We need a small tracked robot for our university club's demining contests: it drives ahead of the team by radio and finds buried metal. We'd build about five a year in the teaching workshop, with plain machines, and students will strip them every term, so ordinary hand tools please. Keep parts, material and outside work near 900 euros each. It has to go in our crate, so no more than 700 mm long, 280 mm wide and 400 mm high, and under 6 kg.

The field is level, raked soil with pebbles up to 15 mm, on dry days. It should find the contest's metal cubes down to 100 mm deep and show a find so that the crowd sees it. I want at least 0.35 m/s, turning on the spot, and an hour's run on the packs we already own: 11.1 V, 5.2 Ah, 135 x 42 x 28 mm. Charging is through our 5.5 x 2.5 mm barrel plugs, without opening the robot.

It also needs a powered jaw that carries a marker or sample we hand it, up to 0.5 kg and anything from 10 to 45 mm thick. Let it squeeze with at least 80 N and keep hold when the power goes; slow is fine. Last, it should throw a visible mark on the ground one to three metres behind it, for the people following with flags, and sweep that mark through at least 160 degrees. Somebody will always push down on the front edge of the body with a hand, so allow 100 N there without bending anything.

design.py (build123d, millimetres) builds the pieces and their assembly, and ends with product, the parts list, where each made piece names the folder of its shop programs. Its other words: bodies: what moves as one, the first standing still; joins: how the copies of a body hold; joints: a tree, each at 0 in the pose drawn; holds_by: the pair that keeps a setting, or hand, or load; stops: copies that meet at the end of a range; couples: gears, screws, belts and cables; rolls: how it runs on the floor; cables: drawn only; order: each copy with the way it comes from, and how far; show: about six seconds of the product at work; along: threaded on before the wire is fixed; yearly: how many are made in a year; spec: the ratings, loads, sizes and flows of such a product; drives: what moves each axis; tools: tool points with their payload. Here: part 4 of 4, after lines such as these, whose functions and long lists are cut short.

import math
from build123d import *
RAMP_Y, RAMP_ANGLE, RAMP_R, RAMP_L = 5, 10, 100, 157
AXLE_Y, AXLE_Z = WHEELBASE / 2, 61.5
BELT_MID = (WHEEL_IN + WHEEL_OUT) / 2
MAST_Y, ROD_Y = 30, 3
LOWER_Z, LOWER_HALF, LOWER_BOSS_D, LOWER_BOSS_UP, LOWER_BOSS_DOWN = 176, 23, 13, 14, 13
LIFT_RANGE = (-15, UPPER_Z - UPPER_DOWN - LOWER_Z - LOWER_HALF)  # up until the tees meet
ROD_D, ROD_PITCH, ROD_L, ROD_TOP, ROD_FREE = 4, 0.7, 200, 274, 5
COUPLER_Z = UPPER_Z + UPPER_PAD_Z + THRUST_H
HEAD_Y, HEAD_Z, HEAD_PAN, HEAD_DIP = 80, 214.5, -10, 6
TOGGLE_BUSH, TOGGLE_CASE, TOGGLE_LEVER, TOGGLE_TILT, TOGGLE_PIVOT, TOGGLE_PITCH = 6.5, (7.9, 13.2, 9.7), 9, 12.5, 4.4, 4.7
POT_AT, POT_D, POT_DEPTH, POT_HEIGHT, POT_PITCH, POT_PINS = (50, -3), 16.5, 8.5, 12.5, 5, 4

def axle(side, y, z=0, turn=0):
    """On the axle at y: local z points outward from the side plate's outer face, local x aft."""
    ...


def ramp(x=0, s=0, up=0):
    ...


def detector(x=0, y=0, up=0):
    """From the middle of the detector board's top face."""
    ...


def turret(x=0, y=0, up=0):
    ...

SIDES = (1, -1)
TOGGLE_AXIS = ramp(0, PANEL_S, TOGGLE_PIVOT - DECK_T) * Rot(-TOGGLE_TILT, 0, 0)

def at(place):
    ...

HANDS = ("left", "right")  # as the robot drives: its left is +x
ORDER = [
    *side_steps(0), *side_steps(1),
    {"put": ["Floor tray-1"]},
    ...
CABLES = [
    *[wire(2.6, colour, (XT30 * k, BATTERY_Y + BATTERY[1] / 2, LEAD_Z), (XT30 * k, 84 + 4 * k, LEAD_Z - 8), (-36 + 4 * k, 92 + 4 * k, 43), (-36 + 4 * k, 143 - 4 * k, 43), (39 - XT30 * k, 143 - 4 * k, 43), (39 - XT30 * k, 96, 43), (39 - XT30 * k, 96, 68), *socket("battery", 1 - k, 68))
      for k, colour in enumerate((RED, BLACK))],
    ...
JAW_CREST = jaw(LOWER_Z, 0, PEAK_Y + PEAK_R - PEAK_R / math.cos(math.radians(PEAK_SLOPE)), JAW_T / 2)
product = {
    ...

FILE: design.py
    "joints": [
        *[{"name": f"{hand} track", "type": "hinge", "on": "hull", "moves": f"{hand} drive wheel", "at": at(axle(s, -AXLE_Y, BELT_MID)), "axis": [1, 0, 0]} for s, hand in zip(SIDES, HANDS)],
        *[{"name": f"{hand} idler", "type": "hinge", "on": "hull", "moves": f"{hand} idler wheel", "at": at(axle(s, AXLE_Y, BELT_MID)), "axis": [1, 0, 0]} for s, hand in zip(SIDES, HANDS)],
        {"name": "screw", "type": "hinge", "on": "hull", "moves": "lift screw", "at": [0, ROD_Y, COUPLER_Z], "axis": [0, 0, 1]},
        {"name": "lift", "type": "slide", "on": "hull", "moves": "sliding jaw", "at": [0, MAST_Y, LOWER_Z], "axis": [0, 0, 1], "range": list(LIFT_RANGE)},
        {"name": "pan", "type": "hinge", "on": "hull", "moves": "head", "at": at(turret()), "axis": [0, 0, 1], "range": [-90 - HEAD_PAN, 90 - HEAD_PAN]},
        {"name": "main switch", "type": "hinge", "on": "hull", "moves": "toggle", "at": at(TOGGLE_AXIS), "axis": [1, 0, 0], "range": [0, 2 * TOGGLE_TILT], "holds_by": ["Toggle lever-1", "Toggle switch-1"]},
        {"name": "threshold", "type": "hinge", "on": "hull", "moves": "knob", "at": at(detector(*POT_AT, POT_HEIGHT)), "axis": [1, 0, 0], "range": [-150, 150], "holds_by": ["Potentiometer knob-1", "Potentiometer-1"]},
    ],
    "stops": [{"joint": "lift", "at": end, "between": pair} for end, pair in zip(LIFT_RANGE, (["Stop pin-1", "Mast liner-1"], ["Lower tee-1", "Upper tee-1"]))],
    "couples": [
        *[{"follows": f"{hand} idler", "drive": f"{hand} track", "between": [f"Idler wheel-{k}", f"Drive wheel-{k}"], "belt": f"Belt-{k}"} for k, hand in enumerate(HANDS, 1)],
        {"follows": "screw", "drive": "lift", "ratio": -360 / ROD_PITCH, "between": ["Lift rod-1", "Lift nut-1"]},
    ],
    "drives": [  # at the battery's 11.1 V and the drivers' current limits
        *[{"joint": f"{hand} track", "by": [f"Drive motor-{k}", f"Drive motor shaft-{k}"], "rated": 1, "peak": 2.2, "speed": 420} for k, hand in enumerate(HANDS, 1)],
        {"joint": "lift", "by": ["Lift motor-1", "Lift motor shaft-1"], "rated": 100, "peak": 150, "speed": 3.2},
        {"joint": "pan", "by": ["Servo-1", "Servo horn-1"], "rated": 0.3, "peak": 0.9, "speed": 350},
    ],
    "tools": [{"on": "Lower jaw-1", "at": at(JAW_CREST), "payload_kg": 0.5}],
    "rolls": {"along": [0, -1, 0], "wheels": [[f"{hand} {joint}", f"{wheel}-{k}"] for k, hand in enumerate(HANDS, 1) for joint, wheel in (("track", "Drive wheel"), ("idler", "Idler wheel"))], "driven_by": "left track"},
    "cables": CABLES,
    "order": ORDER,
    "show": [
        {"move": {"left track": 240, "right track": 240, "pan": 60}, "seconds": 2},
        {"light": True, "seconds": 0.5},
        {"move": {"lift": LIFT_RANGE[1], "pan": -60}, "seconds": 2},
        {"move": {"left track": 0, "right track": 0, "lift": LIFT_RANGE[0], "pan": 0}, "seconds": 2},
    ],
    "spec": {
        "grams": 4000,
        "volts": 11.1,
        "run_hours": 1,
        "loads": [  # the jaw at its current limit, and a hand on the brow
            {"on": "Lower jaw-1", "newtons": 150, "way": [0, 0, -1], "at": at(JAW_CREST)},
            {"on": "Deck-1", "newtons": 100, "way": [0, 0, -1], "at": at(ramp(0, -RAMP_L))},
        ],
    },
}
